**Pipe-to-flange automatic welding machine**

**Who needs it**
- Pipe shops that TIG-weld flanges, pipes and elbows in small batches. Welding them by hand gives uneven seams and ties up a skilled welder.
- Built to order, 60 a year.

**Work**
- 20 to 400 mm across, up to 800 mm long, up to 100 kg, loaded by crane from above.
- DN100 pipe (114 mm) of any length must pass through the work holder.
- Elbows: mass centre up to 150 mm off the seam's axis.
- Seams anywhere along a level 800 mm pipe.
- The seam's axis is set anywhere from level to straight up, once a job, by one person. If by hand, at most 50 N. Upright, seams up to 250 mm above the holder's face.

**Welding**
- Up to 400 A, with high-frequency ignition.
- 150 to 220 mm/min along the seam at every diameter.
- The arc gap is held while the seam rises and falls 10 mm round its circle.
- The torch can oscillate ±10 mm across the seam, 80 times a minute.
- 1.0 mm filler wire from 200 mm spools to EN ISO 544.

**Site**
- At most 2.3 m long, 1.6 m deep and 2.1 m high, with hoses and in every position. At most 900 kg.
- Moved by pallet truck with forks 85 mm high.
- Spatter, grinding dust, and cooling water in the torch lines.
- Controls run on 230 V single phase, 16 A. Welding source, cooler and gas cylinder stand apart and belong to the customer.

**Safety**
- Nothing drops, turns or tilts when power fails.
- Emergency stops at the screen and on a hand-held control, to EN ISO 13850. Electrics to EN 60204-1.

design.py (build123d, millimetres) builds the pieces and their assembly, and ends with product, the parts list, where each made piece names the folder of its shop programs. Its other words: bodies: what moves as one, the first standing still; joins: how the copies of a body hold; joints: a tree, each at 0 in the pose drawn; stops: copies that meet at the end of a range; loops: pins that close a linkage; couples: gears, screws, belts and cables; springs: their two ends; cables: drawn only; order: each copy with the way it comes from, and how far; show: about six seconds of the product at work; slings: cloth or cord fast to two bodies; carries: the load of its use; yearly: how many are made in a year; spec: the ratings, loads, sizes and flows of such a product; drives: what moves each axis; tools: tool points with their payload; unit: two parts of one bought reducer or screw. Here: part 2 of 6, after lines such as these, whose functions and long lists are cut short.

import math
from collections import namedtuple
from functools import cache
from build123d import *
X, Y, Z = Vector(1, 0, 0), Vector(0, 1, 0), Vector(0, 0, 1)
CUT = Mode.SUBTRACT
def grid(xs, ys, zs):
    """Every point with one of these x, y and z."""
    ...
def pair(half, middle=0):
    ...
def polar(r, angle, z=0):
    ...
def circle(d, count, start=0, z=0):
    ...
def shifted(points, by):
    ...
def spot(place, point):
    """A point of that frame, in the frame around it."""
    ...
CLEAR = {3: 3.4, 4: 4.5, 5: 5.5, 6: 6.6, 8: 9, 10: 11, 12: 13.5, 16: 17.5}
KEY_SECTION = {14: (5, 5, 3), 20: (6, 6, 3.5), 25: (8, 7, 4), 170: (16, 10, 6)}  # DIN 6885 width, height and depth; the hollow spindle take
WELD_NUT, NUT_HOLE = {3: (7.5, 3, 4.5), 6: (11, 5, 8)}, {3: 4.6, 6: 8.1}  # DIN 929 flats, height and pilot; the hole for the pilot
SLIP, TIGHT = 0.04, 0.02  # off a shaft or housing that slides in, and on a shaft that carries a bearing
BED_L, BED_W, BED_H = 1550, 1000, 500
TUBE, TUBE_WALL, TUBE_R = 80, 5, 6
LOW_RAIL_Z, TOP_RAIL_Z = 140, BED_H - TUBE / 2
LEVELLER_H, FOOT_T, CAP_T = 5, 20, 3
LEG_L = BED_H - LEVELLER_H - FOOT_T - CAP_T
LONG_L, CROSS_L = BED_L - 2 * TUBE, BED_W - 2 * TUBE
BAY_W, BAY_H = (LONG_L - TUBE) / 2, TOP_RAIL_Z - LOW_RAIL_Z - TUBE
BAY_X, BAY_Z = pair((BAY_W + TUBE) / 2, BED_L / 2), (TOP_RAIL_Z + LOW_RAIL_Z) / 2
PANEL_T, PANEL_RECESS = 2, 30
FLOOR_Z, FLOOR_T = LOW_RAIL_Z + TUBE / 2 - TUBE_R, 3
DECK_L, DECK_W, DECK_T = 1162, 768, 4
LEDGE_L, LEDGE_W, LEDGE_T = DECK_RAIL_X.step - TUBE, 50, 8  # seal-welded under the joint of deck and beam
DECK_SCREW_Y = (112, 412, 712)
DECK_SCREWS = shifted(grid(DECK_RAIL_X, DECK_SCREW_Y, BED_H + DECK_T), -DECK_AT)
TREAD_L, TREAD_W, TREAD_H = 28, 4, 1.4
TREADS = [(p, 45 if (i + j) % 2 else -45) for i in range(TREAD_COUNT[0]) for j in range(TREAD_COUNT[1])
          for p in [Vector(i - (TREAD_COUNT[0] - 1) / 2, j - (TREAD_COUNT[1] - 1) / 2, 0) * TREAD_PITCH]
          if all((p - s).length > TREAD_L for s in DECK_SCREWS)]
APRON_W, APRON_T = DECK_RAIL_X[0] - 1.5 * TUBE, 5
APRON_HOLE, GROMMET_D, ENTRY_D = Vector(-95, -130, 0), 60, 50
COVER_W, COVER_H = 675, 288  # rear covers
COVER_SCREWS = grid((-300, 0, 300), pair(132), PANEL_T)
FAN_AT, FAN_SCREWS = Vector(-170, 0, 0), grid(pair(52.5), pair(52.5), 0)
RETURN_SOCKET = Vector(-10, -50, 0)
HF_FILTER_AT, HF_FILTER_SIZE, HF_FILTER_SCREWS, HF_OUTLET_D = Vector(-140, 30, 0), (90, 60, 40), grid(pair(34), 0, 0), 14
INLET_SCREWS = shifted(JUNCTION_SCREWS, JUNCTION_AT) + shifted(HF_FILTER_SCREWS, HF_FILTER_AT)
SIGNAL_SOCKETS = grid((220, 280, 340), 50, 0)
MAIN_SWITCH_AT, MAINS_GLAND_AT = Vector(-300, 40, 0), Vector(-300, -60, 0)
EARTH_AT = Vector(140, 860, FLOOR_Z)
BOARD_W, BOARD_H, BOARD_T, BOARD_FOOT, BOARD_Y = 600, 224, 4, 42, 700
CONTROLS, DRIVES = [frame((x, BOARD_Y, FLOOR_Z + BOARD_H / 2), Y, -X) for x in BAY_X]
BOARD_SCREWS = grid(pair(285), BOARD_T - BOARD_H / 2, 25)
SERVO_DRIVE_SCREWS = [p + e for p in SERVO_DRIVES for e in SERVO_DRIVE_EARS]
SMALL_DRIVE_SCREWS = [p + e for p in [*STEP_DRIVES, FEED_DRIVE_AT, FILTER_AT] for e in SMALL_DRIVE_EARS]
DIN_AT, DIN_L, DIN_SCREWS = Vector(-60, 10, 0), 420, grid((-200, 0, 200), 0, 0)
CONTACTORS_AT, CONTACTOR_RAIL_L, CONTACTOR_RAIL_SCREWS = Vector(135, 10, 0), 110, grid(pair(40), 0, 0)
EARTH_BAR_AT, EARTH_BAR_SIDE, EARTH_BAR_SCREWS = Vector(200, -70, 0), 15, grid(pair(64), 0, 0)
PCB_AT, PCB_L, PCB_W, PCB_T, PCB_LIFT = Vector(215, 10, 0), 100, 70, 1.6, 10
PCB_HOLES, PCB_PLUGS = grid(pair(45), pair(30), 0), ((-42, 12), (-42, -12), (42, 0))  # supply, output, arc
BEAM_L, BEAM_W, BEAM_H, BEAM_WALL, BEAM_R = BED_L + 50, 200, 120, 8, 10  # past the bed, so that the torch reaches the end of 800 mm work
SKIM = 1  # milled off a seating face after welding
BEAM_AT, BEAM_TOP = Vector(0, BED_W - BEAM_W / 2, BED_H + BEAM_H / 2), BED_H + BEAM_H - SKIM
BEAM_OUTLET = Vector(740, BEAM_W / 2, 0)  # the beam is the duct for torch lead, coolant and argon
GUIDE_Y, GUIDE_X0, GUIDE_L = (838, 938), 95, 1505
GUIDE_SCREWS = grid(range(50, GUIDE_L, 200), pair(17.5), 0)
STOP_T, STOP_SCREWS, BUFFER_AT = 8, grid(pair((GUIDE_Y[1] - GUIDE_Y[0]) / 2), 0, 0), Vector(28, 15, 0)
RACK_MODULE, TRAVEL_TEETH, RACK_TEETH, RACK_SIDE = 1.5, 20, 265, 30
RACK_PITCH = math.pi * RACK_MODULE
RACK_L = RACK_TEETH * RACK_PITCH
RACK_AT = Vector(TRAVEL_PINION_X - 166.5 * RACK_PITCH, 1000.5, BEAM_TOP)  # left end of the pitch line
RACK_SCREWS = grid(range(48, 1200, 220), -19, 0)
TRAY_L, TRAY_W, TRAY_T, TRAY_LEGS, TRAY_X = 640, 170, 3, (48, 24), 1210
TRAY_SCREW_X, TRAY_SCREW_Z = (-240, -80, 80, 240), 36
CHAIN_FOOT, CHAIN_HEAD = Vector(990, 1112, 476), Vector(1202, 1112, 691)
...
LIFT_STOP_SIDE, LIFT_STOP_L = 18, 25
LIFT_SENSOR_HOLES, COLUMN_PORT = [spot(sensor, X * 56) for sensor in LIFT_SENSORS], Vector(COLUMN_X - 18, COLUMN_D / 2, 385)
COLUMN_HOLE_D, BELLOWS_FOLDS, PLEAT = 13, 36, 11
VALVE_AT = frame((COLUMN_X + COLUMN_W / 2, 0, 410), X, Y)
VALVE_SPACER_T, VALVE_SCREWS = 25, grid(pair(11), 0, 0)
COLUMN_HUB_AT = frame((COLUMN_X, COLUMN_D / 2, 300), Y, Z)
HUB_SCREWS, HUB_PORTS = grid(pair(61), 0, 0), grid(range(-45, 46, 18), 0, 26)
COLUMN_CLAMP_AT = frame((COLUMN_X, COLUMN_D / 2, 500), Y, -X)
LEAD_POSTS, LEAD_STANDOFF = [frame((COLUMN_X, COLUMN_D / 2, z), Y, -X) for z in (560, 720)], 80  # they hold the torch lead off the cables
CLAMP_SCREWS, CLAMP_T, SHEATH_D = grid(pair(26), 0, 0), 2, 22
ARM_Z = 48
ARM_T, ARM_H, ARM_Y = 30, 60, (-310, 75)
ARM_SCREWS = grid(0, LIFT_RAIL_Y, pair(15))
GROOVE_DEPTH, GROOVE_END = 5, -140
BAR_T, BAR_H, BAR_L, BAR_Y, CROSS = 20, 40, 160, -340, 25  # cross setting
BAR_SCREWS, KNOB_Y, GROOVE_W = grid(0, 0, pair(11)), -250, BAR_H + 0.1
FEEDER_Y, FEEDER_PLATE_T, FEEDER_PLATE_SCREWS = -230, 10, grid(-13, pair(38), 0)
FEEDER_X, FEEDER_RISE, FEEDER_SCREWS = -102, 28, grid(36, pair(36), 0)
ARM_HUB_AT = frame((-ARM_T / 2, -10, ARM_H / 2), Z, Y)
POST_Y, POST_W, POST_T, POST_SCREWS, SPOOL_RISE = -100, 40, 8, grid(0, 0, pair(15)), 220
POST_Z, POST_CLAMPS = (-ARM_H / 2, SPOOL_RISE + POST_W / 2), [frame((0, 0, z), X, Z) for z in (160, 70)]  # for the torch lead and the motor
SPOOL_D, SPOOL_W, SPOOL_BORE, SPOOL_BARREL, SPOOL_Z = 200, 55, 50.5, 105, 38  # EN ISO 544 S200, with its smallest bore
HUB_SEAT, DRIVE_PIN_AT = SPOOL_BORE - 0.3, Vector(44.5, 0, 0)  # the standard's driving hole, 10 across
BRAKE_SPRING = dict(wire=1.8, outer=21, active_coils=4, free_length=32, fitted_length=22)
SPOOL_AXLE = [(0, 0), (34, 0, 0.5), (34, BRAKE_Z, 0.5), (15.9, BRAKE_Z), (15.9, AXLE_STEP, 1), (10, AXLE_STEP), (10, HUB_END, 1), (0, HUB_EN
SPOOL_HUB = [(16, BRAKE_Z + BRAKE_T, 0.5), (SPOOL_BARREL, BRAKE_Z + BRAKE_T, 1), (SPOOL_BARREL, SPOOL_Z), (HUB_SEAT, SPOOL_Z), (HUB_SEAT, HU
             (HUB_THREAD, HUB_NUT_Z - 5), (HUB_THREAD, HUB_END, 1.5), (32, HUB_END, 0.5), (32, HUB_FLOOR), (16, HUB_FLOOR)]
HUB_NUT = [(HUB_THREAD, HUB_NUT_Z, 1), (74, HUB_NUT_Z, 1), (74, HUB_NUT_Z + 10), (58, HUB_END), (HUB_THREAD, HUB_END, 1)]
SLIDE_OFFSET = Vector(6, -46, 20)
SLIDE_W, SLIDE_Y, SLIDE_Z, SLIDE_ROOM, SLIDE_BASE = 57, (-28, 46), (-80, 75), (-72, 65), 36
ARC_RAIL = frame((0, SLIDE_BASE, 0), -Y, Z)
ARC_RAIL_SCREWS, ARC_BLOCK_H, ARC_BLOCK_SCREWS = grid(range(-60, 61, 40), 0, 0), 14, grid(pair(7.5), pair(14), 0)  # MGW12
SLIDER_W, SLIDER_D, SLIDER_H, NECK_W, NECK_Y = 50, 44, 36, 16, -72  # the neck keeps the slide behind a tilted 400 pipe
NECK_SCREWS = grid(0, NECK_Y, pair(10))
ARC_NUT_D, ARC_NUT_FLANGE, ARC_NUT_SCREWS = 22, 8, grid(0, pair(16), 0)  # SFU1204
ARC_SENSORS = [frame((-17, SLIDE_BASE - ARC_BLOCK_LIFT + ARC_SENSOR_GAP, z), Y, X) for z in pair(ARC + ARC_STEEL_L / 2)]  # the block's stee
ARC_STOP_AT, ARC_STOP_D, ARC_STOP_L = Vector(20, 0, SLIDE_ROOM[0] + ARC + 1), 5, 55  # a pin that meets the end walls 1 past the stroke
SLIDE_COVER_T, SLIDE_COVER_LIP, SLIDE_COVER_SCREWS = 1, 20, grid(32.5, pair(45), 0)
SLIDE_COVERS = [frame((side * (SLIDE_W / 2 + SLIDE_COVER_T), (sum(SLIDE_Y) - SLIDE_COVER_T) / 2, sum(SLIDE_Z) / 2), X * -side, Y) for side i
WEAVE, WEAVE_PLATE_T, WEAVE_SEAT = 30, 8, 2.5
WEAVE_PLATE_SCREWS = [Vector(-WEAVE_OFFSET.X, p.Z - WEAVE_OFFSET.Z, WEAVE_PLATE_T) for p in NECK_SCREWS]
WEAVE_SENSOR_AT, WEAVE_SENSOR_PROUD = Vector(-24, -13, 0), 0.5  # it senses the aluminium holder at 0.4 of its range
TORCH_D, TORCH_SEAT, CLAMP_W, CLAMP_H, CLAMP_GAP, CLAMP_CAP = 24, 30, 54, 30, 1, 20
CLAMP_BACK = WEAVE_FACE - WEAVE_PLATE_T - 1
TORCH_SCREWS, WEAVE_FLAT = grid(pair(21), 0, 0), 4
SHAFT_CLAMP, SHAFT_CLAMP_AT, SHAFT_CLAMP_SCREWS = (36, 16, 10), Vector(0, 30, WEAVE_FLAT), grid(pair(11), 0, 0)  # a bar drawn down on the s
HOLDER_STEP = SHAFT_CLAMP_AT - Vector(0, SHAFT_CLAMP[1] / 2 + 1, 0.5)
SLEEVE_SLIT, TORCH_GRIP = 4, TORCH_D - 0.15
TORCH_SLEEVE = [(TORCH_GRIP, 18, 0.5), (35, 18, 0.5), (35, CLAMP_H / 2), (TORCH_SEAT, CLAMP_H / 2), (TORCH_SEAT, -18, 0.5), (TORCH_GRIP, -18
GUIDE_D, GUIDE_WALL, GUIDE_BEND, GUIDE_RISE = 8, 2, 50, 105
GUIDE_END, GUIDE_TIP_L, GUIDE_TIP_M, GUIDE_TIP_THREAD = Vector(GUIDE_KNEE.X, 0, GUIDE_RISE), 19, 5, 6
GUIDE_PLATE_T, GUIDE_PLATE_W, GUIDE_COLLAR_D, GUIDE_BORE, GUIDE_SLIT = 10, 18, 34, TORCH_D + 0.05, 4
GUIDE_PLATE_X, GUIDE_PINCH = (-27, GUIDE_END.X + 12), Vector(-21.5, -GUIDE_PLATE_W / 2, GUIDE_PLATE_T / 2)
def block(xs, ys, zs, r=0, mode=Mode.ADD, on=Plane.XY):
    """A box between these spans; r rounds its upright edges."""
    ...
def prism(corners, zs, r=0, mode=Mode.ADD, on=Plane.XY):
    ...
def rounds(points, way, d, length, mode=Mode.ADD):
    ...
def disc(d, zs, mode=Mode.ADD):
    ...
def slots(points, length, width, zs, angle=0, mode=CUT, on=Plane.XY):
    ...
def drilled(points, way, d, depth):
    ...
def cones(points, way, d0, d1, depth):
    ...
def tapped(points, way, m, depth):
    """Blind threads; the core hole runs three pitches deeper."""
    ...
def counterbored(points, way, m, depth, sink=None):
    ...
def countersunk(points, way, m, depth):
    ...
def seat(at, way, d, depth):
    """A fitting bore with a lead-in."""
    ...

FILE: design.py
def corners_of(shape):
    """(radius, z) round a turned section that is given as (diameter, z) or (diameter, z, chamfer)."""
    points, out = [Vector(row[0] / 2, row[1]) for row in shape], []
    for k, (p, row) in enumerate(zip(points, shape)):
        beside = (points[k - 1], points[(k + 1) % len(points)])
        out += [p + (q - p).normalized() * row[2] for q in beside] if len(row) > 2 else [p]
    return [(p.X, p.Y) for p in out]


def turned(shape, mode=Mode.ADD):
    with BuildSketch(Plane.XZ) as section:
        with BuildLine():
            Polyline(*corners_of(shape), close=True)
        make_face()
    revolve(section.sketch, Axis.Z, mode=mode)


def box_tube(w, h, wall, r, span, on=Plane.XY):
    block(pair(w / 2), pair(h / 2), span, r, on=on)
    block(pair(w / 2 - wall), pair(h / 2 - wall), span, r - wall, CUT, on)


def folded(w, d, t, flanges):
    """Sheet on z = 0, w by d outside, with flanges {direction in degrees: height} bent up at an inner radius of t."""
    bend = lambda side: 2 * t * (side % 360 in flanges)
    block((bend(180) - w / 2, w / 2 - bend(0)), (bend(270) - d / 2, d / 2 - bend(90)), (0, t))
    for side, height in flanges.items():
        out, half = (w / 2, d / 2) if side % 180 == 0 else (d / 2, w / 2)
        across = Plane.XZ.rotated((0, 0, side))
        with BuildSketch(across.offset(bend(side + 90) - half)) as knee:
            with Locations((out - 2 * t, 2 * t)):
                Circle(2 * t)
                Circle(t, mode=CUT)
                Rectangle(2 * t, 2 * t, align=(Align.MIN, Align.MAX), mode=Mode.INTERSECT)
        extrude(knee.sketch, 2 * half - bend(side + 90) - bend(side - 90), dir=across.z_dir)
        block((out - t, out), (2 * t, height), (bend(side + 90) - half, half - bend(side - 90)), on=across)


def tooth_gaps(module, teeth, zs, shift=0):
    """Cuts involute teeth of 20 degrees into a blank; one tooth stands on +x."""
    pitch_r, pressure = module * teeth / 2, math.radians(20)
    base, root, tip = pitch_r * math.cos(pressure), pitch_r + (shift - 1.25) * module, pitch_r + (shift + 1.1) * module
    width = module * (math.pi / 2 - 2 * shift * math.tan(pressure)) + BACKLASH
    involute = lambda a: math.tan(a) - a
    half_gap = lambda r: math.degrees(width / (2 * pitch_r) - involute(pressure) + involute(math.acos(min(base / r, 1))))
    start = max(base, root)
    radii = [start + (tip - start) * f for f in (0, 0.1, 0.3, 0.6, 1)]
    left, right = ([polar(r, 180 / teeth + side * half_gap(r)) for r in radii] for side in (1, -1))
    floor = [polar(root, 180 / teeth + side * half_gap(root)) for side in (1, -1)] if root < base else []
    with BuildSketch() as gap:
        with BuildLine():
            Spline(*left)
            Spline(*right)
            Polyline(left[0], *floor, right[0])
            Polyline(left[-1], polar(tip + module, 180 / teeth), right[-1])
        make_face()
    with BuildSketch(Plane.XY.offset(zs[0])) as gaps:
        with PolarLocations(0, teeth):
            add(gap.sketch)
    extrude(gaps.sketch, zs[1] - zs[0], dir=Z, mode=CUT)


def key_seat(d, middle, length):
    width, _, depth = KEY_SECTION[d]
    slots([(0, middle)], length, width, (d / 2 - depth, d / 2 + 1), 90, on=Plane.YZ)


def keyway_top(d):
    _, height, depth = KEY_SECTION[d]
    return d / 2 - depth + height + 0.3


def keyway(d, zs):
    block((0, keyway_top(d)), pair(KEY_SECTION[d][0] / 2), zs, mode=CUT)


def within(place, points):
    return [spot(place, p) for p in points]


def heading(place, way):
    return spot(place, way) - place.position


def flange_holes(unit, z=0):
    return circle(unit.circle, 4, 45, z)


# Bed

def make_leg():
    with BuildPart() as part:
        box_tube(TUBE, TUBE, TUBE_WALL, TUBE_R, (0, LEG_L))
    return part.part


def make_foot_plate():
    with BuildPart() as part:
        block(pair(TUBE / 2), pair(TUBE / 2), (0, FOOT_T), TUBE_R)
        disc(20, (0, FOOT_T), CUT)
    return part.part


def make_leg_cap():
    with BuildPart() as part:
        block(pair(TUBE / 2), pair(TUBE / 2), (0, CAP_T), TUBE_R)
    return part.part


def bed_rail(length):
    """A frame tube along x, with a vent hole underneath."""
    box_tube(TUBE, TUBE, TUBE_WALL, TUBE_R, pair(length / 2), Plane.YZ)
    drilled([(TUBE, 0, -TUBE / 2)], Z, 4.5, TUBE_WALL)


def cover_threads(side):
    """M5 in a rear rail, for the covers' upper (1) or lower (-1) screws."""
    rail_z = TOP_RAIL_Z if side > 0 else LOW_RAIL_Z
    drilled([(x + p.X - BED_L / 2, TUBE / 2, BAY_Z + p.Y - rail_z) for x in BAY_X for p in COVER_SCREWS if p.Y * side > 0], -Y, 5, TUBE_WALL)


def make_front_rail():
    with BuildPart() as part:
        bed_rail(LONG_L)
    return part.part


def make_rear_top_rail():
    with BuildPart() as part:
        bed_rail(LONG_L)
        cover_threads(1)
        drilled([(TRAY_X + x - BED_L / 2, TUBE / 2, TRAY_AT.Z + TRAY_SCREW_Z - TOP_RAIL_Z) for x in TRAY_SCREW_X], -Y, 5, TUBE_WALL)
    return part.part


def make_rear_low_rail():
    with BuildPart() as part:
        bed_rail(LONG_L)
        cover_threads(-1)
    return part.part


def make_side_rail():
    with BuildPart() as part:
        bed_rail(CROSS_L)
    return part.part


def make_deck_rail():
    with BuildPart() as part:
        bed_rail(CROSS_L)
        drilled([(y - BED_W / 2, 0, TUBE / 2) for y in DECK_SCREW_Y], -Z, 5, TUBE_WALL)
    return part.part


def make_post():
    with BuildPart() as part:
        box_tube(TUBE, TUBE, TUBE_WALL, TUBE_R, pair(BAY_H / 2))
        drilled([(0, TUBE / 2, 0)], -Y, 4.5, TUBE_WALL)  # vent
    return part.part


def make_rear_post():
    with BuildPart() as part:
        box_tube(TUBE, TUBE, TUBE_WALL, TUBE_R, pair(BAY_H / 2))
        drilled([(0, TUBE / 2, 0)], -Y, ENTRY_D, TUBE)
    return part.part


def make_deck_ledge():
    with BuildPart() as part:
        block((0, LEDGE_L), pair(LEDGE_W / 2), (-LEDGE_T, 0))
    return part.part


def make_front_panel():
    with BuildPart() as part:
        block(pair(BAY_W / 2), pair(BAY_H / 2), (-PANEL_T, 0))
    return part.part


def make_end_panel():
    with BuildPart() as part:
        block(pair(CROSS_L / 2), pair(BAY_H / 2), (-PANEL_T, 0))
    return part.part


def make_connector_panel():
    with BuildPart() as part:
        block(pair(CROSS_L / 2), pair(BAY_H / 2), (-PANEL_T, 0))
        for points, d in (([RETURN_SOCKET], 30), ([HF_FILTER_AT], HF_OUTLET_D), (SIGNAL_SOCKETS, 20), ([MAIN_SWITCH_AT], 22), ([MAINS_GLAND_AT], 16)):
            drilled(points, -Z, d + 0.4, PANEL_T)
        drilled(INLET_SCREWS, -Z, CLEAR[5], PANEL_T)
    return part.part


def make_bed_floor():
    middle = Vector(BED_L / 2, BED_W / 2, FLOOR_Z)
    with BuildPart() as part:
        block(pair(LONG_L / 2), pair(CROSS_L / 2), (-FLOOR_T, 0))
        for panel in (CONTROLS, DRIVES):
            drilled(shifted(within(panel, BOARD_SCREWS), -middle), -Z, NUT_HOLE[6], BOARD_T + FLOOR_T)
        drilled([EARTH_AT - middle], -Z, NUT_HOLE[6], FLOOR_T)
    return part.part


def make_apron():
    with BuildPart() as part:
        block(pair(APRON_W / 2), pair(CROSS_L / 2), (0, APRON_T))
        drilled([APRON_HOLE], Z, GROMMET_D, APRON_T)
    return part.part


def make_deck():
    with BuildPart() as tread:
        with BuildSketch():
            Rectangle(TREAD_L + 2 * TREAD_H, TREAD_W + 2 * TREAD_H)
        extrude(amount=TREAD_H, taper=45)
    with BuildPart() as part:
        block(pair(DECK_L / 2), pair(DECK_W / 2), (0, DECK_T))
        countersunk(DECK_SCREWS, -Z, 5, DECK_T)
        for z, mode in ((DECK_T, Mode.ADD), (0, CUT)):
            with Locations(*[Pos(p + Z * z) * Rot(0, 0, angle) for p, angle in TREADS]):
                add(tread.part, mode=mode, clean=False)
    return part.part


def make_vent_cover():
    with BuildPart() as part:
        block(pair(COVER_W / 2), pair(COVER_H / 2), (0, PANEL_T), 6)
        drilled(COVER_SCREWS, -Z, 6.6, PANEL_T)
        slots(shifted(grid(0, range(-42, 43, 12), 0), FAN_AT), 90, 6, (0, PANEL_T))
        drilled(shifted(FAN_SCREWS, FAN_AT), Z, CLEAR[4], PANEL_T)
    return part.part


def make_beam():
    with BuildPart() as part:
        box_tube(BEAM_W, BEAM_H, BEAM_WALL, BEAM_R, (CAP_T, BEAM_L - CAP_T), Plane.YZ)
        block((0, BEAM_L), pair(BEAM_W / 2), (BEAM_H / 2 - SKIM, BEAM_H), mode=CUT)
        for y in GUIDE_Y:
            drilled(shifted(GUIDE_SCREWS, Vector(GUIDE_X0, y, BEAM_TOP) - BEAM_AT), -Z, 6, BEAM_WALL)
        drilled(shifted(RACK_SCREWS, RACK_AT - BEAM_AT), -Z, 6, BEAM_WALL)
        drilled([BEAM_OUTLET], -Y, ENTRY_D, BEAM_WALL)
    return part.part


def make_beam_cap():
    with BuildPart() as part:
        block(pair(BEAM_W / 2), pair(BEAM_H / 2 - SKIM), (0, CAP_T), BEAM_R)
    return part.part


def make_duct_cap():
    with BuildPart() as part:
        add(make_beam_cap())
        disc(ENTRY_D, (0, CAP_T), CUT)
    return part.part


def make_end_stop():
    with BuildPart() as part:
        block(pair(76), (-26, 25), (-STOP_T, 0), 6)
        drilled(STOP_SCREWS, -Z, CLEAR[8], STOP_T)
        drilled([BUFFER_AT], -Z, 5, STOP_T)
    return part.part


def make_rack():
    half_gap = lambda y: (RACK_PITCH / 2 + BACKLASH) / 2 + y * math.tan(math.radians(20))
    tip, root, back = RACK_MODULE, -1.25 * RACK_MODULE, RACK_MODULE - RACK_SIDE
    gap = [(-half_gap(tip), tip), (-half_gap(root), root), (half_gap(root), root), (half_gap(tip), tip)]
    teeth = [((k + 0.5) * RACK_PITCH + x, y) for k in range(RACK_TEETH) for x, y in gap]
    with BuildPart() as part:
        prism([(0, back), (0, tip), *teeth, (RACK_L, tip), (RACK_L, back)], (0, RACK_SIDE))
        counterbored(shifted(RACK_SCREWS, Z * RACK_SIDE), -Z, 6, RACK_SIDE, 8)
    return part.part


def make_chain_tray():
    with BuildPart() as part:
        folded(TRAY_L, TRAY_W, TRAY_T, {270: TRAY_LEGS[0], 90: TRAY_LEGS[1]})
        drilled(grid(TRAY_SCREW_X, -TRAY_W / 2, TRAY_SCREW_Z), Y, 6.6, TRAY_T)
        drilled(shifted(CHAIN_SCREWS, CHAIN_FOOT - TRAY_AT), -Z, NUT_HOLE[6], TRAY_T)
    return part.part


def electrical_panel():
    folded(BOARD_W, BOARD_H, BOARD_T, {270: BOARD_FOOT})
    drilled(BOARD_SCREWS, -Y, 7, BOARD_T)


def make_drive_panel():
    with BuildPart() as part:
        electrical_panel()
        drilled(SERVO_DRIVE_SCREWS + SMALL_DRIVE_SCREWS + shifted(CONTACTOR_RAIL_SCREWS, CONTACTORS_AT), Z, 4, BOARD_T)
    return part.part


def make_control_panel():
    with BuildPart() as part:
        electrical_panel()
        drilled(shifted(DIN_SCREWS, DIN_AT) + shifted(EARTH_BAR_SCREWS, EARTH_BAR_AT), Z, 4, BOARD_T)
        drilled(shifted(PCB_HOLES, PCB_AT), Z, 3, BOARD_T)
    return part.part


def make_arc_voltage_board():
    with BuildPart() as part:
        block(pair(PCB_L / 2), pair(PCB_W / 2), (0, PCB_T))
        drilled(PCB_HOLES, Z, 3.2, PCB_T)
    return part.part


# Stands and tilt drive

def make_stand_pad():
    with BuildPart() as part:
        block(pair(STAND_FOOT_L / 2 + 2), pair(STAND_FOOT_W / 2), (0, PAD_T), 4)
        drilled(STAND_BOLTS, Z, 12, PAD_T)
    return part.part


def make_stand_foot():
    with BuildPart() as part:
        block(pair(STAND_FOOT_L / 2), pair(STAND_FOOT_W / 2), (0, STAND_FOOT_T), 6)
        drilled(STAND_BOLTS, Z, 14, STAND_FOOT_T)
        disc(14, (0, STAND_FOOT_T), CUT)  # vent
    return part.part


def make_stand_tube():
    with BuildPart() as part:
        stand_tube(STAND_D, STAND_WALL, STAND_R)
        drilled(within(STAND_FACE, STAND_COVER_SCREWS), Y, 5, STAND_WALL)
        drilled(within(STANDS[0].inverse() * ARM_ROOT, ARM_FLANGE_SCREWS), Y, 6, STAND_WALL)
    return part.part


def make_drive_stand_tube():
    with BuildPart() as part:
        stand_tube(DRIVE_STAND_D, DRIVE_STAND_WALL, DRIVE_STAND_R)
        drilled(within(GUARD_FACE, GUARD_SCREWS), Y, 5, THIN_T + DRIVE_STAND_WALL)
        drilled([TILT_STOP_AT], -Y, STOP_PIN_HOLE, DRIVE_STAND_D)
        drilled([BOND_AT.position], X, 6, DRIVE_STAND_WALL)
    return part.part


def stand_tube(depth, wall, r):
    box_tube(STAND_W, depth, wall, r, (STAND_FOOT_T, STAND_H - STAND_CAP_T))
    drilled([(0, depth / 2, TRUNNION_Z)], -Y, SLEEVE_HOLE, depth)


def make_tilt_stop_pin():
    with BuildPart() as part:
        disc(STOP_PIN_D, (-DRIVE_STAND_D, STOP_PIN_OUT))
    return part.part


def make_stand_cap():
    with BuildPart() as part:
        block(pair(STAND_W / 2), pair(STAND_D / 2), (-STAND_CAP_T, 0), STAND_R)
    return part.part


def make_reducer_shelf():
    with BuildPart() as part:
        block((-STAND_W / 2 - SHELF_OVERHANG, STAND_W / 2), pair(DRIVE_STAND_D / 2 + TILT_SETBACK, -TILT_SETBACK), (-STAND_CAP_T, 0), DRIVE_STAND_R)
        drilled([(p.X - TILT_OUT.X, p.Z - TILT_SETBACK, 0) for p in TILT_FEET], -Z, 8, STAND_CAP_T)
        drilled(shifted(STEADY_SCREWS, STEADY_AT), -Z, 6, STAND_CAP_T)
    return part.part


def make_crank_steady():
    thick, wide, high = STEADY_SIZE
    with BuildPart() as part:
        block(pair(thick / 2), pair(wide / 2), (0, high))
        seat(Vector(thick / 2, 0, CRANK_H), -X, STEADY_BORE, thick)
        drilled(STEADY_SCREWS, Z, CLEAR[6], high)
    return part.part


def make_gusset():
    with BuildPart() as part:
        prism([(10, 0), (GUSSET_L, 0), (GUSSET_L, 8), (8, GUSSET_H), (0, GUSSET_H), (0, 10)], pair(GUSSET_T / 2))
    return part.part


def make_stand_sleeve():
    with BuildPart() as part:
        turned(SLEEVE)
    return part.part


def make_stand_cover():
    with BuildPart() as part:
        block(pair(78), pair(72), (0, THIN_T), 4)
        drilled(STAND_COVER_SCREWS, Z, CLEAR[5], THIN_T)
    return part.part


def make_spatter_guard():
    with BuildPart() as part:
        folded(GUARD_W, GUARD_H, THIN_T, {0: GUARD_LIP, 90: GUARD_LIP})
        block(*GUARD_NOTCH, (0, GUARD_LIP), GUARD_NOTCH_R, CUT)
        drilled(shifted(GUARD_SCREWS, -GUARD_AT), Z, CLEAR[5], THIN_T)
    return part.part


def make_tilt_pinion():
    with BuildPart() as part:
        turned(TILT_SHAFT)
        tooth_gaps(TILT_MODULE, TILT_TEETH, TILT_TEETH_Z, TILT_SHIFT)
        key_seat(*TILT_KEY)
        tapped([Z * TILT_SHAFT_END], Z, 6, SHAFT_THREAD_L)
    return part.part


def make_crank_shaft():
    with BuildPart() as part:
        turned(CRANK_SHAFT)
        block((CRANK_FLAT, 8), pair(7), (CRANK_L + CRANK_NECK, CRANK_L + CRANK_STUB), mode=CUT)
        drilled([Z * CRANK_SET], X, 6, 14)
    return part.part


# Headstock

def make_face_plate():
    with BuildPart() as part:
        block(pair(HEAD_INNER_W / 2), pair(HEAD_H / 2), (-FACE_T, 0))
        disc(HOUSING_FLANGE + 1, (-HOUSING_FLANGE_T, 0), CUT)
        seat(Z * -HOUSING_FLANGE_T, -Z, HOUSING_D, FACE_T)
        drilled(FRONT_HOUSING_SCREWS, -Z, CLEAR[8], FACE_T)
        drilled([SERVICE_AT], -Z, SERVICE_D, FACE_T)
    return part.part


def make_head_side():
    """x runs along the spindle, y up."""
    with BuildPart() as part:
        block((BACK_IN, HEAD_FRONT), pair(HEAD_H / 2), pair(SIDE_T / 2))
        disc(TRUNNION_PILOT, pair(SIDE_T / 2), CUT)
        drilled(shifted(TRUNNION_SCREWS, Z * SIDE_T / 2), -Z, 10, SIDE_T)
        tapped(grid(BACK_IN, BACK_SCREW_Y, 0), X, 8, 16)
        drilled([(BACK_IN, BACK_DOWEL_Y, 0)], X, 8, 13)
        tapped(grid(LID_SCREW_Z, HEAD_H / 2, 0), -Y, 5, 10)
    return part.part


def make_sector_side():
    with BuildPart() as part:
        add(make_head_side())
        drilled(shifted(SECTOR_SCREWS, Z * SIDE_T / 2), -Z, 12, SIDE_T)
    return part.part


def make_head_floor():
    with BuildPart() as part:
        block(pair(HEAD_INNER_W / 2), (BACK_IN, HEAD_FRONT - FACE_T), (-HEAD_FLOOR_T, 0))
    return part.part


def make_head_back():
    with BuildPart() as part:
        block(pair(HEAD_W / 2), pair(HEAD_H / 2), (0, BACK_T))
        seat(Vector(), Z, REAR_PILOT, BACK_T)
        drilled([DRIVE_AT], Z, PINION_PASSAGE, BACK_T)
        drilled(REAR_HOUSING_SCREWS, Z, 8, BACK_T)
        drilled(shifted(within(HEAD_CLAMP_AT, CLAMP_SCREWS), Z * -HEAD_BACK), Z, 5, BACK_T)
        drilled([HEAD_BOND_AT.position - Z * HEAD_BACK], Z, 6, BACK_T)
        drilled(within(REDUCER_PLATE_AT, REDUCER_PLATE_SCREWS), Z, 8, BACK_T)
        drilled([SERVICE_AT], Z, SERVICE_THREAD, BACK_T)
        counterbored(grid(pair(SIDE_X), BACK_SCREW_Y, 0), Z, 8, BACK_T)
        drilled(grid(pair(SIDE_X), BACK_DOWEL_Y, 0), Z, 8, BACK_T)
    return part.part


def make_reducer_plate():
    """Shifts on its screws to set the backlash, and comes off with reducer and pinion."""
    with BuildPart() as part:
        disc(GEARHEAD_80.d + 8, (0, REDUCER_PLATE_T))
        block((-16, 30), pair(66), (0, REDUCER_PLATE_T), 6)
        seat(Vector(), Z, GEARHEAD_80.pilot, PILOT_DEPTH)
        disc(HUB_PASSAGE, (0, REDUCER_PLATE_T), CUT)
        counterbored(within(Rot(0, 0, -DRIVE_ANGLE), flange_holes(GEARHEAD_80, REDUCER_PLATE_T)), -Z, 6, REDUCER_PLATE_T)
        drilled(REDUCER_PLATE_SCREWS, Z, CLEAR[8], REDUCER_PLATE_T)
    return part.part


def make_head_lid():
    with BuildPart() as part:
        folded(HEAD_W, LID_D, PANEL_T, {90: LID_LIP, 270: LID_LIP})
        drilled(shifted(grid(pair(SIDE_X), LID_SCREW_Z, 0), Y * -LID.position.Z), Z, CLEAR[5], PANEL_T)
    return part.part


def trunnion(k):
    turned(TRUNNION_SHAPES[k])
    counterbored(shifted(TRUNNION_SCREWS, Z * TRUNNION_FLANGE_T[k]), -Z, 10, TRUNNION_FLANGE_T[k], TRUNNION_SINK)


def make_trunnion():
    with BuildPart() as part:
        trunnion(0)
    return part.part


def make_drive_trunnion():
    with BuildPart() as part:
        trunnion(1)
    return part.part


def make_sector_block():
    length, wide, high = SECTOR_BLOCK
    with BuildPart() as part:
        block(pair(length / 2), pair(wide / 2), (0, high))
        drilled(SECTOR_BLOCK_HOLES, Z, CLEAR[12], high)
    return part.part


def make_tilt_sector():
    play = math.degrees(0.5 / TILT_STOP_R)
    with BuildPart() as part:
        disc(SECTOR_TIP, (0, SECTOR_T))
        tooth_gaps(TILT_MODULE, SECTOR_TEETH, (0, SECTOR_T), -TILT_SHIFT)
        block((-TILT_CENTRES, HEAD_BACK), pair(TILT_CENTRES), (0, SECTOR_T), mode=CUT)
        disc(TRUNNION_FLANGE, (0, SECTOR_T), CUT)
        counterbored(SECTOR_SCREWS, Z, 12, SECTOR_T, SECTOR_SINK)
        with BuildSketch():  # the stop pin runs in this slot
            with BuildLine(mode=Mode.PRIVATE):
                track = CenterArc((0, 0), TILT_STOP_R, TILT_STOP_ANGLE - 90 + play, 90 - 2 * play)
            SlotArc(track, STOP_PIN_D + 1)
        extrude(amount=STOP_TRACK_DEPTH, mode=CUT)
    return part.part


def make_front_housing():
    with BuildPart() as part:
        turned(FRONT_HOUSING)
        drilled(shifted(FRONT_HOUSING_SCREWS, Z * HEAD_FRONT), -Z, 8, HOUSING_FLANGE_T)
    return part.part


def make_rear_housing():
    with BuildPart() as part:
        turned(REAR_HOUSING)
        counterbored(shifted(REAR_HOUSING_SCREWS, Z * REAR_END), Z, 8, HEAD_BACK - REAR_END, 12)
        tapped(shifted(CARRIER_SCREWS, Z * REAR_END), Z, 6, 10)
    return part.part


def make_spindle():
    with BuildPart() as part:
        turned(SPINDLE_SHAPE)
        key_seat(*SPINDLE_KEY)
        tapped(shifted(NOSE_SCREWS, Z * SPINDLE_FRONT), -Z, 10, 13.5)
        tapped(shifted(RING_SCREWS, Z * SPINDLE_REAR), Z, 5, 10)
    return part.part


def make_spindle_gear():
    with BuildPart() as part:
        turned(GEAR_BLANK)
        tooth_gaps(MODULE, GEAR_TEETH, GEAR_Z)
        keyway(JOURNAL, (REAR_BEARING_Z, FRONT_BEARING_Z))
    return part.part


def make_spindle_pinion():
    with BuildPart() as part:
        turned(PINION_BLANK)
        tooth_gaps(MODULE, PINION_TEETH, PINION_Z)
        keyway(GEARHEAD_80.shaft, (0, PINION_SEAT))
    return part.part


def make_end_washer():
    with BuildPart() as part:
        disc(END_WASHER_D, (0, END_WASHER_T))
        countersunk([Z * END_WASHER_T], -Z, 6, END_WASHER_T)
    return part.part


def make_locknut():
    with BuildPart() as part:
        turned(LOCKNUT)
        drilled(shifted(SPANNER_HOLES, Z * NUT_END), Z, 7, 10)
        drilled([(0, SEAL_D / 2, NUT_SET_Z)], -Y, 6, 19)
    return part.part


def make_return_ring():
    with BuildPart() as part:
        turned(RETURN_RING)
        counterbored(shifted(RING_SCREWS, Z * RING_END), Z, 5, SPINDLE_REAR - RING_END, RING_SINK)
        tapped([INDEX_AT + Z * RING_END], Z, 6, 14)
        cones([INDEX_AT + Z * RING_END], Z, 2.24 * 6, 6, 0.62 * 6)  # ISO 10642
    return part.part

def make_backplate():
    with BuildPart() as part:
        disc(CHUCK_D, (-BACKPLATE_T, 0))
        disc(CHUCK_RECESS - SLIP, (0, CHUCK_SPIGOT))  # slides into the K11-380's recess
        disc(PASSAGE, (-BACKPLATE_T, CHUCK_SPIGOT), CUT)
        seat(Z * -BACKPLATE_T, Z, SEAL_D, SPINDLE_FRONT - BACKPLATE_Z)
        counterbored(shifted(CHUCK_SCREWS, Z * -BACKPLATE_T), Z, 16, BACKPLATE_T)
        drilled(JACK_HOLES, -Z, 8, BACKPLATE_T)  # M8 to push the chuck off its spigot
        counterbored(within(Rot(0, 0, DRIVE_ANGLE - CHUCK_ANGLE), shifted(NOSE_SCREWS, Z * CHUCK_SPIGOT)), -Z, 10, BACKPLATE_T, 10)
    return part.part


def hood_outline(grow):
    """The room of the three brush holders and their lugs."""
    with BuildSketch() as outline:
        Polygon(*[polar(HOOD_R[1], a) for a in HOOD_ANGLES], *[polar(HOOD_R[0], a) for a in reversed(HOOD_ANGLES)], align=None)
        if grow:
            offset(amount=grow)
    return outline.sketch


def make_brush_carrier():
    with BuildPart() as part:
        with BuildSketch() as outline:
            Circle(CARRIER_D / 2)
            add(hood_outline(RING_COVER_WALL))
            fillet([v for v in outline.vertices() if v.Y < -1 and abs(Vector(v).length - CARRIER_D / 2) < 0.01], 10)
        extrude(amount=CARRIER_T)
        disc(CARRIER_BORE, (0, CARRIER_T), CUT)
        drilled(CARRIER_SCREWS, Z, CLEAR[6], CARRIER_T)
        drilled(RING_COVER_SCREWS, Z, 4, CARRIER_T)
        for angle in BRUSH_ANGLES:
            drilled(within(Rot(0, 0, angle), HOLDER_SCREWS), Z, 5, CARRIER_T)
    return part.part


def make_ring_cover():
    """An insulating cover over the return ring, with a hood for the brush gear."""
    wall = RING_COVER_WALL
    with BuildPart() as part:
        disc(RING_COVER_D, (RING_COVER_Z, CARRIER_Z))
        extrude(Pos(0, 0, CARRIER_Z) * hood_outline(wall), CARRIER_Z - HOOD_Z, dir=-Z)
        rounds(shifted(RING_COVER_SCREWS, Z * CARRIER_Z), -Z, 28, RING_COVER_EAR)
        boss = Vector(INDEX_SENSOR.position.X, INDEX_SENSOR.position.Y, INDEX_BOSS_Z)
        rounds([boss], Z, 18, RING_COVER_Z - INDEX_BOSS_Z)
        disc(RING_COVER_D - 2 * wall, (RING_COVER_Z + wall, CARRIER_Z), CUT)
        extrude(Pos(0, 0, CARRIER_Z) * hood_outline(0), CARRIER_Z - HOOD_Z - wall, dir=-Z, mode=CUT)
        disc(PASSAGE + 2, (HOOD_Z, CARRIER_Z), CUT)
        for angle in BRUSH_ANGLES:
            block(pair(LEAD_SLOT[0] / 2), pair(LEAD_SLOT[1], CARRIER_Z), (HOLDER_X[1], HOOD_R[1]), 5, CUT, Plane.YZ.rotated((0, 0, angle)))
        drilled(shifted(RING_COVER_SCREWS, Z * CARRIER_Z), -Z, 5.2, RING_COVER_EAR)
        drilled([boss], Z, 5.2, RING_END - INDEX_BOSS_Z)
        drilled([boss + Z * (RING_COVER_Z - INDEX_BOSS_Z)], Z, 10, wall)  # for the sensor's inner nut
    return part.part


def make_brush_holder():
    with BuildPart() as part:
        block(HOLDER_X, pair(HOLDER_W / 2), (0, HOLDER_H))
        block((0, HOLDER_END), pair(BRUSH_POCKET[0] / 2), (0, BRUSH_POCKET[1]), BRUSH_POCKET[2], CUT)
        slots(SHUNT_SLOTS, *SHUNT_SLOT, (0, HOLDER_H))
        drilled(HOLDER_SCREWS, Z, CLEAR[5], HOLDER_H)
        tapped([HOLDER_STUD], -Z, 6, 12)
    return part.part


def coil(wire, outer, fitted_length, **_):
    with BuildPart() as part:
        disc(outer, (0, fitted_length))
        disc(outer - 2 * wire, (0, fitted_length), CUT)
    return part.part


def make_brush_spring():
    return coil(**BRUSH_SPRING)


# Screen

def make_arm_flange():
    with BuildPart() as part:
        block(pair(30), pair(35), (0, ARM_FLANGE_T), 5)
        drilled(ARM_FLANGE_SCREWS, Z, CLEAR[6], ARM_FLANGE_T)
    return part.part


def make_screen_arm():
    with BuildPart() as part:
        with BuildLine() as path:
            FilletPolyline((0, 0, 0), (0, 0, SCREEN_REACH), (0, SCREEN_RISE, SCREEN_REACH), radius=SCREEN_BEND)
        with BuildSketch():
            Circle(SCREEN_TUBE / 2)
            Circle(SCREEN_TUBE / 2 - SCREEN_TUBE_WALL, mode=CUT)
        sweep(path=path.line)
    return part.part


def make_screen_collar():
    with BuildPart() as part:
        disc(COLLAR_D, (0, 2 * COLLAR_H))
        split(bisect_by=Plane(COLLAR_TOP), keep=Keep.BOTTOM)
        seat(Vector(), Z, COLLAR_BORE, COLLAR_SOCKET)
        tapped(within(COLLAR_TOP, COLLAR_SCREWS), heading(COLLAR_TOP, -Z), 6, 12)
        drilled([Z * COLLAR_SET], Y, 8, COLLAR_D / 2)
    return part.part


def make_screen_box():
    with BuildPart() as part:
        folded(SCREEN_W, SCREEN_H, THIN_T, {side: SCREEN_D for side in (0, 90, 180, 270)})
        block(pair(SCREEN_CUTOUT[0] / 2), pair(SCREEN_CUTOUT[1] / 2), (0, THIN_T), 1, CUT)
        drilled(SCREEN_STUDS, Z, 3.6, THIN_T)
        drilled([(p.X, -SCREEN_H / 2, SCREEN_D / 2) for p in COLLAR_SCREWS], Y, CLEAR[6], THIN_T)
        drilled(grid(SCREEN_BACK_SCREW_X, -SCREEN_H / 2, SCREEN_BACK_SCREW_Z), Y, 3.8, SCREEN_H)
        drilled([SCREEN_STOP_AT], -X, 22.4, THIN_T)
        drilled([SCREEN_GLAND_AT], -X, 16.4, THIN_T)
    return part.part


def make_screen_back():
    with BuildPart() as part:
        folded(SCREEN_W - 2 * THIN_T - 1, SCREEN_H - 2 * THIN_T, THIN_T, {90: SCREEN_BACK_LIP, 270: SCREEN_BACK_LIP})
        drilled(grid(SCREEN_BACK_SCREW_X, -SCREEN_H / 2, SCREEN_D - SCREEN_BACK_SCREW_Z), Y, NUT_HOLE[3], SCREEN_H)
    return part.part


def make_screen_doubler():
    with BuildPart() as part:
        block(pair(SCREEN_W / 2 - 8), (-30, 19), (0, DOUBLER_T), 4)
        drilled(COLLAR_SCREWS, Z, CLEAR[6], DOUBLER_T)
    return part.part


# Carriage and column

def make_carriage_plate():
    with BuildPart() as part:
        block(CARRIAGE_X, CARRIAGE_Y, (0, CARRIAGE_T), 4)
        slots([TRAVEL_AT + Y * 30], GEARHEAD_60.d + 66, GEARHEAD_60.d + 6, (0, CARRIAGE_T), 90)
        counterbored(CARRIAGE_SCREWS, -Z, 6, CARRIAGE_T, 6)
        drilled([CARRIAGE_BOND_AT.position], -Z, 6, CARRIAGE_T)
        drilled(COLUMN_BOLTS, Z, 8, CARRIAGE_T)
        drilled(shifted(DRIVE_PLATE_SCREWS, TRAVEL_AT), Z, 9.5, CARRIAGE_T)  # room to set the backlash
        drilled(CHAIN_BRACKET_SCREWS, Z, CLEAR[6], CARRIAGE_T)
        for sensor in TRAVEL_SENSORS:
            tapped(within(sensor, SENSOR_SCREWS), Z, 3, 8)
    return part.part


def make_drive_plate():
    with BuildPart() as part:
        block(pair(60), (-38, 44), (-DRIVE_PLATE_T, 0), 5)
        seat(Vector(), -Z, GEARHEAD_60.pilot, DRIVE_PLATE_T)
        drilled(flange_holes(GEARHEAD_60), -Z, CLEAR[5], DRIVE_PLATE_T)
        drilled(DRIVE_PLATE_SCREWS, -Z, 8, DRIVE_PLATE_T)
    return part.part


def make_travel_pinion():
    with BuildPart() as part:
        turned(TRAVEL_BLANK)
        tooth_gaps(RACK_MODULE, TRAVEL_TEETH, TRAVEL_TEETH_Z)
        keyway(GEARHEAD_60.shaft, (0, TRAVEL_TEETH_Z[1]))
        drilled([Z * TRAVEL_SET_Z], Y, 5, 14)
    return part.part


def make_chain_bracket():
    with BuildPart() as part:
        prism([(190, 125), (290, 125), (290, 250), (256, 250), (190, 155)], (-CHAIN_BRACKET_T, 0), 5)
        drilled(CHAIN_BRACKET_SCREWS + shifted(CHAIN_SCREWS, CHAIN_HEAD - CARRIAGE_AT + Z * CHAIN_DROP), -Z, 6, CHAIN_BRACKET_T)
    return part.part


def make_column_foot():
    with BuildPart() as part:
        prism([(-46, -104), (129, -104), (129, 40), (150, 40), (150, 84), (-46, 84)], (-COLUMN_FOOT_T, 0), 4)
        drilled(COLUMN_BOLTS, -Z, CLEAR[8], COLUMN_FOOT_T)
        drilled(TAIL_SCREWS, -Z, 6, COLUMN_FOOT_T)
        disc(TAIL_BEARING_D + 4, (-COLUMN_FOOT_T, 0), CUT)
    return part.part


def make_tail_housing():
    """The lift screw's lower bearing floats in its through bore, whatever length the column is welded to."""
    with BuildPart() as part:
        block(pair(22), pair(38), (0, TAIL_HOUSING_T), 4)
        seat(Z * TAIL_HOUSING_T, -Z, TAIL_BEARING_D, TAIL_HOUSING_T)
        drilled(TAIL_SCREWS, Z, 6 + SETTING_PLAY, TAIL_HOUSING_T)
    return part.part


def make_column_tube():
    with BuildPart() as part:
        box_tube(COLUMN_W, COLUMN_D, COLUMN_WALL, COLUMN_R, (0, COLUMN_H - COLUMN_CAP_T))
        for place, points, m in ((VALVE_AT, VALVE_SCREWS, 5), (COLUMN_HUB_AT, HUB_SCREWS, 4), (COLUMN_CLAMP_AT, CLAMP_SCREWS, 5),
                                 *[(post, CLAMP_SCREWS, 5) for post in LEAD_POSTS], *[(sensor, SENSOR_SCREWS, 3) for sensor in LIFT_SENSORS]):
            drilled(shifted(within(place, points), X * -COLUMN_X), heading(place, -Z), m, COLUMN_WALL)
        drilled(shifted(LIFT_SENSOR_HOLES, X * -COLUMN_X), X, COLUMN_HOLE_D, COLUMN_WALL)
        drilled([COLUMN_PORT - X * COLUMN_X], -Y, COLUMN_HOLE_D, COLUMN_WALL)
    return part.part


def make_column_cap():
    with BuildPart() as part:
        block(pair(COLUMN_W / 2), pair(COLUMN_D / 2), (-COLUMN_CAP_T, 0), COLUMN_R)
        drilled(shifted(TOP_SCREWS, X * -COLUMN_X), -Z, 8, COLUMN_CAP_T)
    return part.part


def make_column_cheek():
    with BuildPart() as part:
        block((0, CHEEK_W), (0, COLUMN_H), pair(CHEEK_T / 2))
        block((CHEEK_W - SEAM_W, CHEEK_W), SEAM_Z, pair(CHEEK_T / 2), mode=CUT)
        for z in STITCH_Z:
            block((0, CHEEK_W), pair(STITCH_L / 2, z), pair(CHEEK_T / 2))
    return part.part


def make_rail_strip():
    with BuildPart() as part:
        block((0, LIFT_RAIL_L), pair(STRIP_W / 2), (-STRIP_T, 0))
        drilled(LIFT_RAIL_SCREWS, -Z, 5, STRIP_T)
    return part.part


def make_lift_stop():
    with BuildPart() as part:
        block(pair(LIFT_STOP_SIDE / 2), pair(LIFT_STOP_SIDE / 2), (-LIFT_STOP_L, 0))
        tapped([Vector()], -Z, 5, 10)
    return part.part


def make_top_plate():
    with BuildPart() as part:
        block((-46, COLUMN_X + COLUMN_W / 2 + 3), pair(COLUMN_D / 2 + 1), (0, TOP_T), 4)
        seat(Vector(), Z, SUPPORT_D, TOP_T)
        drilled(SUPPORT_SCREWS, Z, 5, TOP_T)
        drilled(STOOL_SCREWS, Z, 6, TOP_T)
        drilled(TOP_SCREWS, Z, 8 + SETTING_PLAY, TOP_T)
    return part.part


def make_reducer_stool():
    with BuildPart() as part:
        block(pair(STOOL_W / 2), pair(STOOL_L / 2), (0, STOOL_H), 5)
        disc(SUPPORT_D + 0.2, (0, STOOL_H), CUT)
        seat(Z * STOOL_H, -Z, LIFT_REDUCER_PILOT, PILOT_DEPTH)
        counterbored(LIFT_REDUCER_SCREWS, Z, 6, STOOL_H, 8)
        counterbored(shifted(STOOL_SCREWS, Z * STOOL_H), -Z, 6, STOOL_H, 10)
    return part.part


def make_valve_spacer():
    with BuildPart() as part:
        block(pair(20), pair(20), (0, VALVE_SPACER_T))
        drilled(VALVE_SCREWS, Z, CLEAR[5], VALVE_SPACER_T)
    return part.part


# Saddle, arm and wire

def make_saddle():
    bottom = -SADDLE_H / 2
    with BuildPart() as part:
        block((-SADDLE_T, 0), pair(SADDLE_W / 2), pair(SADDLE_H / 2))
        block(pair(CHANNEL_W / 2), (bottom + BOSS_H, SADDLE_H), (-CHANNEL_DEPTH, 0), POCKET_R, CUT, Plane.YZ)
        for y in pair(SADDLE_W / 2):
            block((-CHEEK_RELIEF_DEPTH, 0), pair(CHEEK_RELIEF_W, y), pair(SADDLE_H / 2), mode=CUT)
        block((0, BOSS_R), pair(BOSS_R), (bottom, bottom + BOSS_H))
        seat(Z * bottom, Z, LIFT_NUT_D, BOSS_H + 1)
        tapped(shifted(LIFT_NUT_SCREWS, Z * bottom), Z, 6, 12)
        counterbored(SADDLE_SCREWS, X, 5, SADDLE_T, 9)
        tapped(shifted(ARM_SCREWS, Vector(-SADDLE_T, 0, ARM_Z)), X, 8, 16)
        for striker in STRIKERS:
            tapped(within(striker, STRIKER_SCREWS), -X, 5, 10)
    return part.part


def make_striker():
    with BuildPart() as part:
        block((0, STRIKER_T), pair(STRIKER_W / 2), STRIKER_Z)
        countersunk(shifted(STRIKER_SCREWS, X * STRIKER_T), -X, 5, STRIKER_T)
    return part.part


def make_arm():
    with BuildPart() as part:
        block((-ARM_T, 0), ARM_Y, pair(ARM_H / 2))
        block((ARM_Y[0] - BAR_H, GROOVE_END), pair(GROOVE_W / 2), (-ARM_T, GROOVE_DEPTH - ARM_T), POCKET_R, CUT, Plane.YZ)
        counterbored(shifted(ARM_SCREWS, X * -ARM_T), X, 8, ARM_T)
        drilled([Y * KNOB_Y], -X, 8, ARM_T)
        tapped(shifted(POST_SCREWS, Vector(-ARM_T, POST_Y, 0)), X, 8, 14)
        tapped(shifted(FEEDER_PLATE_SCREWS, Vector(0, FEEDER_Y, ARM_H / 2)), -Z, 6, 12)
        tapped(within(ARM_HUB_AT, HUB_SCREWS), -Z, 4, 8)
    return part.part


def make_cross_bar():
    with BuildPart() as part:
        block(pair(BAR_T / 2), (0, BAR_L), pair(BAR_H / 2))
        slots([(KNOB_Y - BAR_Y, 0)], 2 * CROSS + 8, 9, pair(BAR_T / 2), on=Plane.YZ)
        tapped(BAR_SCREWS, Y, 6, 14)
    return part.part


def make_feeder_insulator():
    with BuildPart() as part:
        block((FEEDER_X + 4, 0), pair(48), (0, FEEDER_PLATE_T), 5)
        drilled(FEEDER_PLATE_SCREWS, Z, CLEAR[6], FEEDER_PLATE_T)
        drilled(shifted(FEEDER_SCREWS, X * FEEDER_X), Z, 5, FEEDER_PLATE_T)
    return part.part


def make_spool_post():
    with BuildPart() as part:
        block((-POST_T, 0), pair(POST_W / 2), POST_Z)
        drilled([*POST_SCREWS, Z * SPOOL_RISE], -X, CLEAR[8], POST_T)
        for clamp in POST_CLAMPS:
            drilled(within(clamp, CLAMP_SCREWS), -X, 5, POST_T)
    return part.part


def make_spool_axle():
    with BuildPart() as part:
        turned(SPOOL_AXLE)
        tapped([Vector()], Z, 8, SHAFT_THREAD_L)
    return part.part


def make_spool_hub():
    with BuildPart() as part:
        turned(SPOOL_HUB)
        drilled([DRIVE_PIN_AT], Z, 5, SPOOL_Z)
    return part.part


def make_hub_nut():
    with BuildPart() as part:
        turned(HUB_NUT)
    return part.part


def make_brake_spring():
    return coil(**BRAKE_SPRING)


# Torch head

def make_slide_body():
    with BuildPart() as part:
        block(pair(SLIDE_W / 2), SLIDE_Y, SLIDE_Z)
        block(pair(SLIDE_W / 2), (SLIDE_Y[0], SLIDE_BASE), SLIDE_ROOM, mode=CUT)
        seat(Z * SLIDE_Z[1], -Z, STEPPER_57.pilot, SLIDE_Z[1] - SLIDE_ROOM[1])  # NEMA 23
        drilled(flange_holes(STEPPER_57, SLIDE_Z[1]), -Z, 4, SLIDE_Z[1] - SLIDE_ROOM[1])
        drilled(within(ARC_RAIL, ARC_RAIL_SCREWS), Y, 4, SLIDE_Y[1] - SLIDE_BASE)
        counterbored(shifted(BAR_SCREWS, Y * (SLIDE_BASE - SLIDE_Y[1]) - SLIDE_OFFSET), Y, 6, SLIDE_Y[1] - SLIDE_BASE)
        for cover in SLIDE_COVERS:
            tapped(within(cover, shifted(SLIDE_COVER_SCREWS, Z * SLIDE_COVER_T)), heading(cover, Z), 3, 6)
        for sensor in ARC_SENSORS:
            drilled([sensor.position], heading(sensor, Z), 5, 16)
    return part.part


def make_slide_cover():
    with BuildPart() as part:
        folded(SLIDE_Y[1] - SLIDE_Y[0] + 3 * SLIDE_COVER_T, SLIDE_Z[1] - SLIDE_Z[0], SLIDE_COVER_T, {180: SLIDE_COVER_LIP})
        drilled(SLIDE_COVER_SCREWS, Z, CLEAR[3], SLIDE_COVER_T)
    return part.part


def make_slider():
    with BuildPart() as part:
        block(pair(SLIDER_W / 2), pair(SLIDER_D / 2), pair(SLIDER_H / 2))
        block(pair(NECK_W / 2), (NECK_Y, 0), pair(SLIDER_H / 2))
        seat(Z * -SLIDER_H / 2, Z, ARC_NUT_D, SLIDER_H)
        tapped(shifted(ARC_NUT_SCREWS, Z * -SLIDER_H / 2), Z, 4, 9)
        counterbored(within(ARC_RAIL, shifted(ARC_BLOCK_SCREWS, Z * (ARC_BLOCK_H + SLIDER_D))), Y, 3, SLIDER_D, 7)
        tapped(NECK_SCREWS, Y, 5, 9)
        drilled([ARC_STOP_AT], Z, ARC_STOP_D - TIGHT, ARC_STOP_L)
    return part.part


def make_weave_plate():
    with BuildPart() as part:
        prism([(-31, -22), (-31, 23), (20, 23), (40, 43), (63, 43), (63, 5), (23, -22)], (0, WEAVE_PLATE_T), 4)
        seat(Vector(), Z, GEARHEAD_40.pilot, WEAVE_SEAT)
        disc(14, (0, WEAVE_PLATE_T), CUT)
        counterbored(flange_holes(GEARHEAD_40, WEAVE_PLATE_T), -Z, 4, WEAVE_PLATE_T, 4)
        drilled(WEAVE_PLATE_SCREWS, -Z, CLEAR[5], WEAVE_PLATE_T)
        drilled([WEAVE_SENSOR_AT], Z, 5, WEAVE_PLATE_T)
    return part.part


def make_torch_holder():
    with BuildPart() as part:
        block(pair(CLAMP_W / 2), (CLAMP_GAP / 2, CLAMP_BACK), pair(CLAMP_H / 2))
        disc(TORCH_SEAT, pair(CLAMP_H / 2), CUT)
        seat(Y * CLAMP_BACK, -Y, GEARHEAD_40.shaft, CLAMP_BACK)
        tapped(shifted(TORCH_SCREWS, Y * CLAMP_GAP / 2), Y, 5, 12)
        block(pair(CLAMP_W / 2), (HOLDER_STEP.Y, CLAMP_BACK), (HOLDER_STEP.Z, CLAMP_H / 2), mode=CUT)
        tapped(shifted(SHAFT_CLAMP_SCREWS, SHAFT_CLAMP_AT), -Z, 5, 12)
    return part.part


def make_shaft_clamp():
    length, wide, high = SHAFT_CLAMP
    with BuildPart() as part:
        block(pair(length / 2), pair(wide / 2), (0, high))
        drilled(SHAFT_CLAMP_SCREWS, Z, CLEAR[5], high)
    return part.part


def make_torch_cap():
    with BuildPart() as part:
        block(pair(CLAMP_W / 2), (-CLAMP_CAP, -CLAMP_GAP / 2), pair(CLAMP_H / 2))
        disc(TORCH_SEAT, pair(CLAMP_H / 2), CUT)
        drilled(TORCH_SCREWS, -Y, CLEAR[5], CLAMP_CAP)
    return part.part


def make_torch_sleeve():
    with BuildPart() as part:
        turned(TORCH_SLEEVE)
        block((0, TORCH_SEAT), pair(SLEEVE_SLIT / 2), pair(CLAMP_H), mode=CUT)
    return part.part


def guide_outline():
    with BuildSketch() as outline:
        Circle(GUIDE_COLLAR_D / 2)
        with Locations((GUIDE_PLATE_X[0], 0)):
            Rectangle(GUIDE_PLATE_X[1] - GUIDE_PLATE_X[0], GUIDE_PLATE_W, align=(Align.MIN, Align.CENTER))
        fillet(outline.vertices().filter_by_position(Axis.X, *pair(GUIDE_COLLAR_D / 2)), 4.5)
    return outline.sketch


def make_guide_plate():
    """A slit collar on the torch's insulated body, with an arm in which the wire guide is set for height and aim."""
    zs = (0, GUIDE_PLATE_T)
    with BuildPart() as part:
        extrude(guide_outline(), GUIDE_PLATE_T)
        seat(Vector(), Z, GUIDE_BORE, GUIDE_PLATE_T)
        drilled([X * GUIDE_END.X], Z, GUIDE_D + 0.2, GUIDE_PLATE_T)
        drilled([(GUIDE_END.X, 0, GUIDE_PLATE_T / 2)], X, 4, GUIDE_PLATE_W)
        drilled([GUIDE_PINCH], Y, CLEAR[4], GUIDE_PLATE_W / 2)
        drilled([GUIDE_PINCH], Y, 4, GUIDE_PLATE_W)
        block((GUIDE_PLATE_X[0], 0), pair(GUIDE_SLIT / 2), zs, mode=CUT)
    return part.part
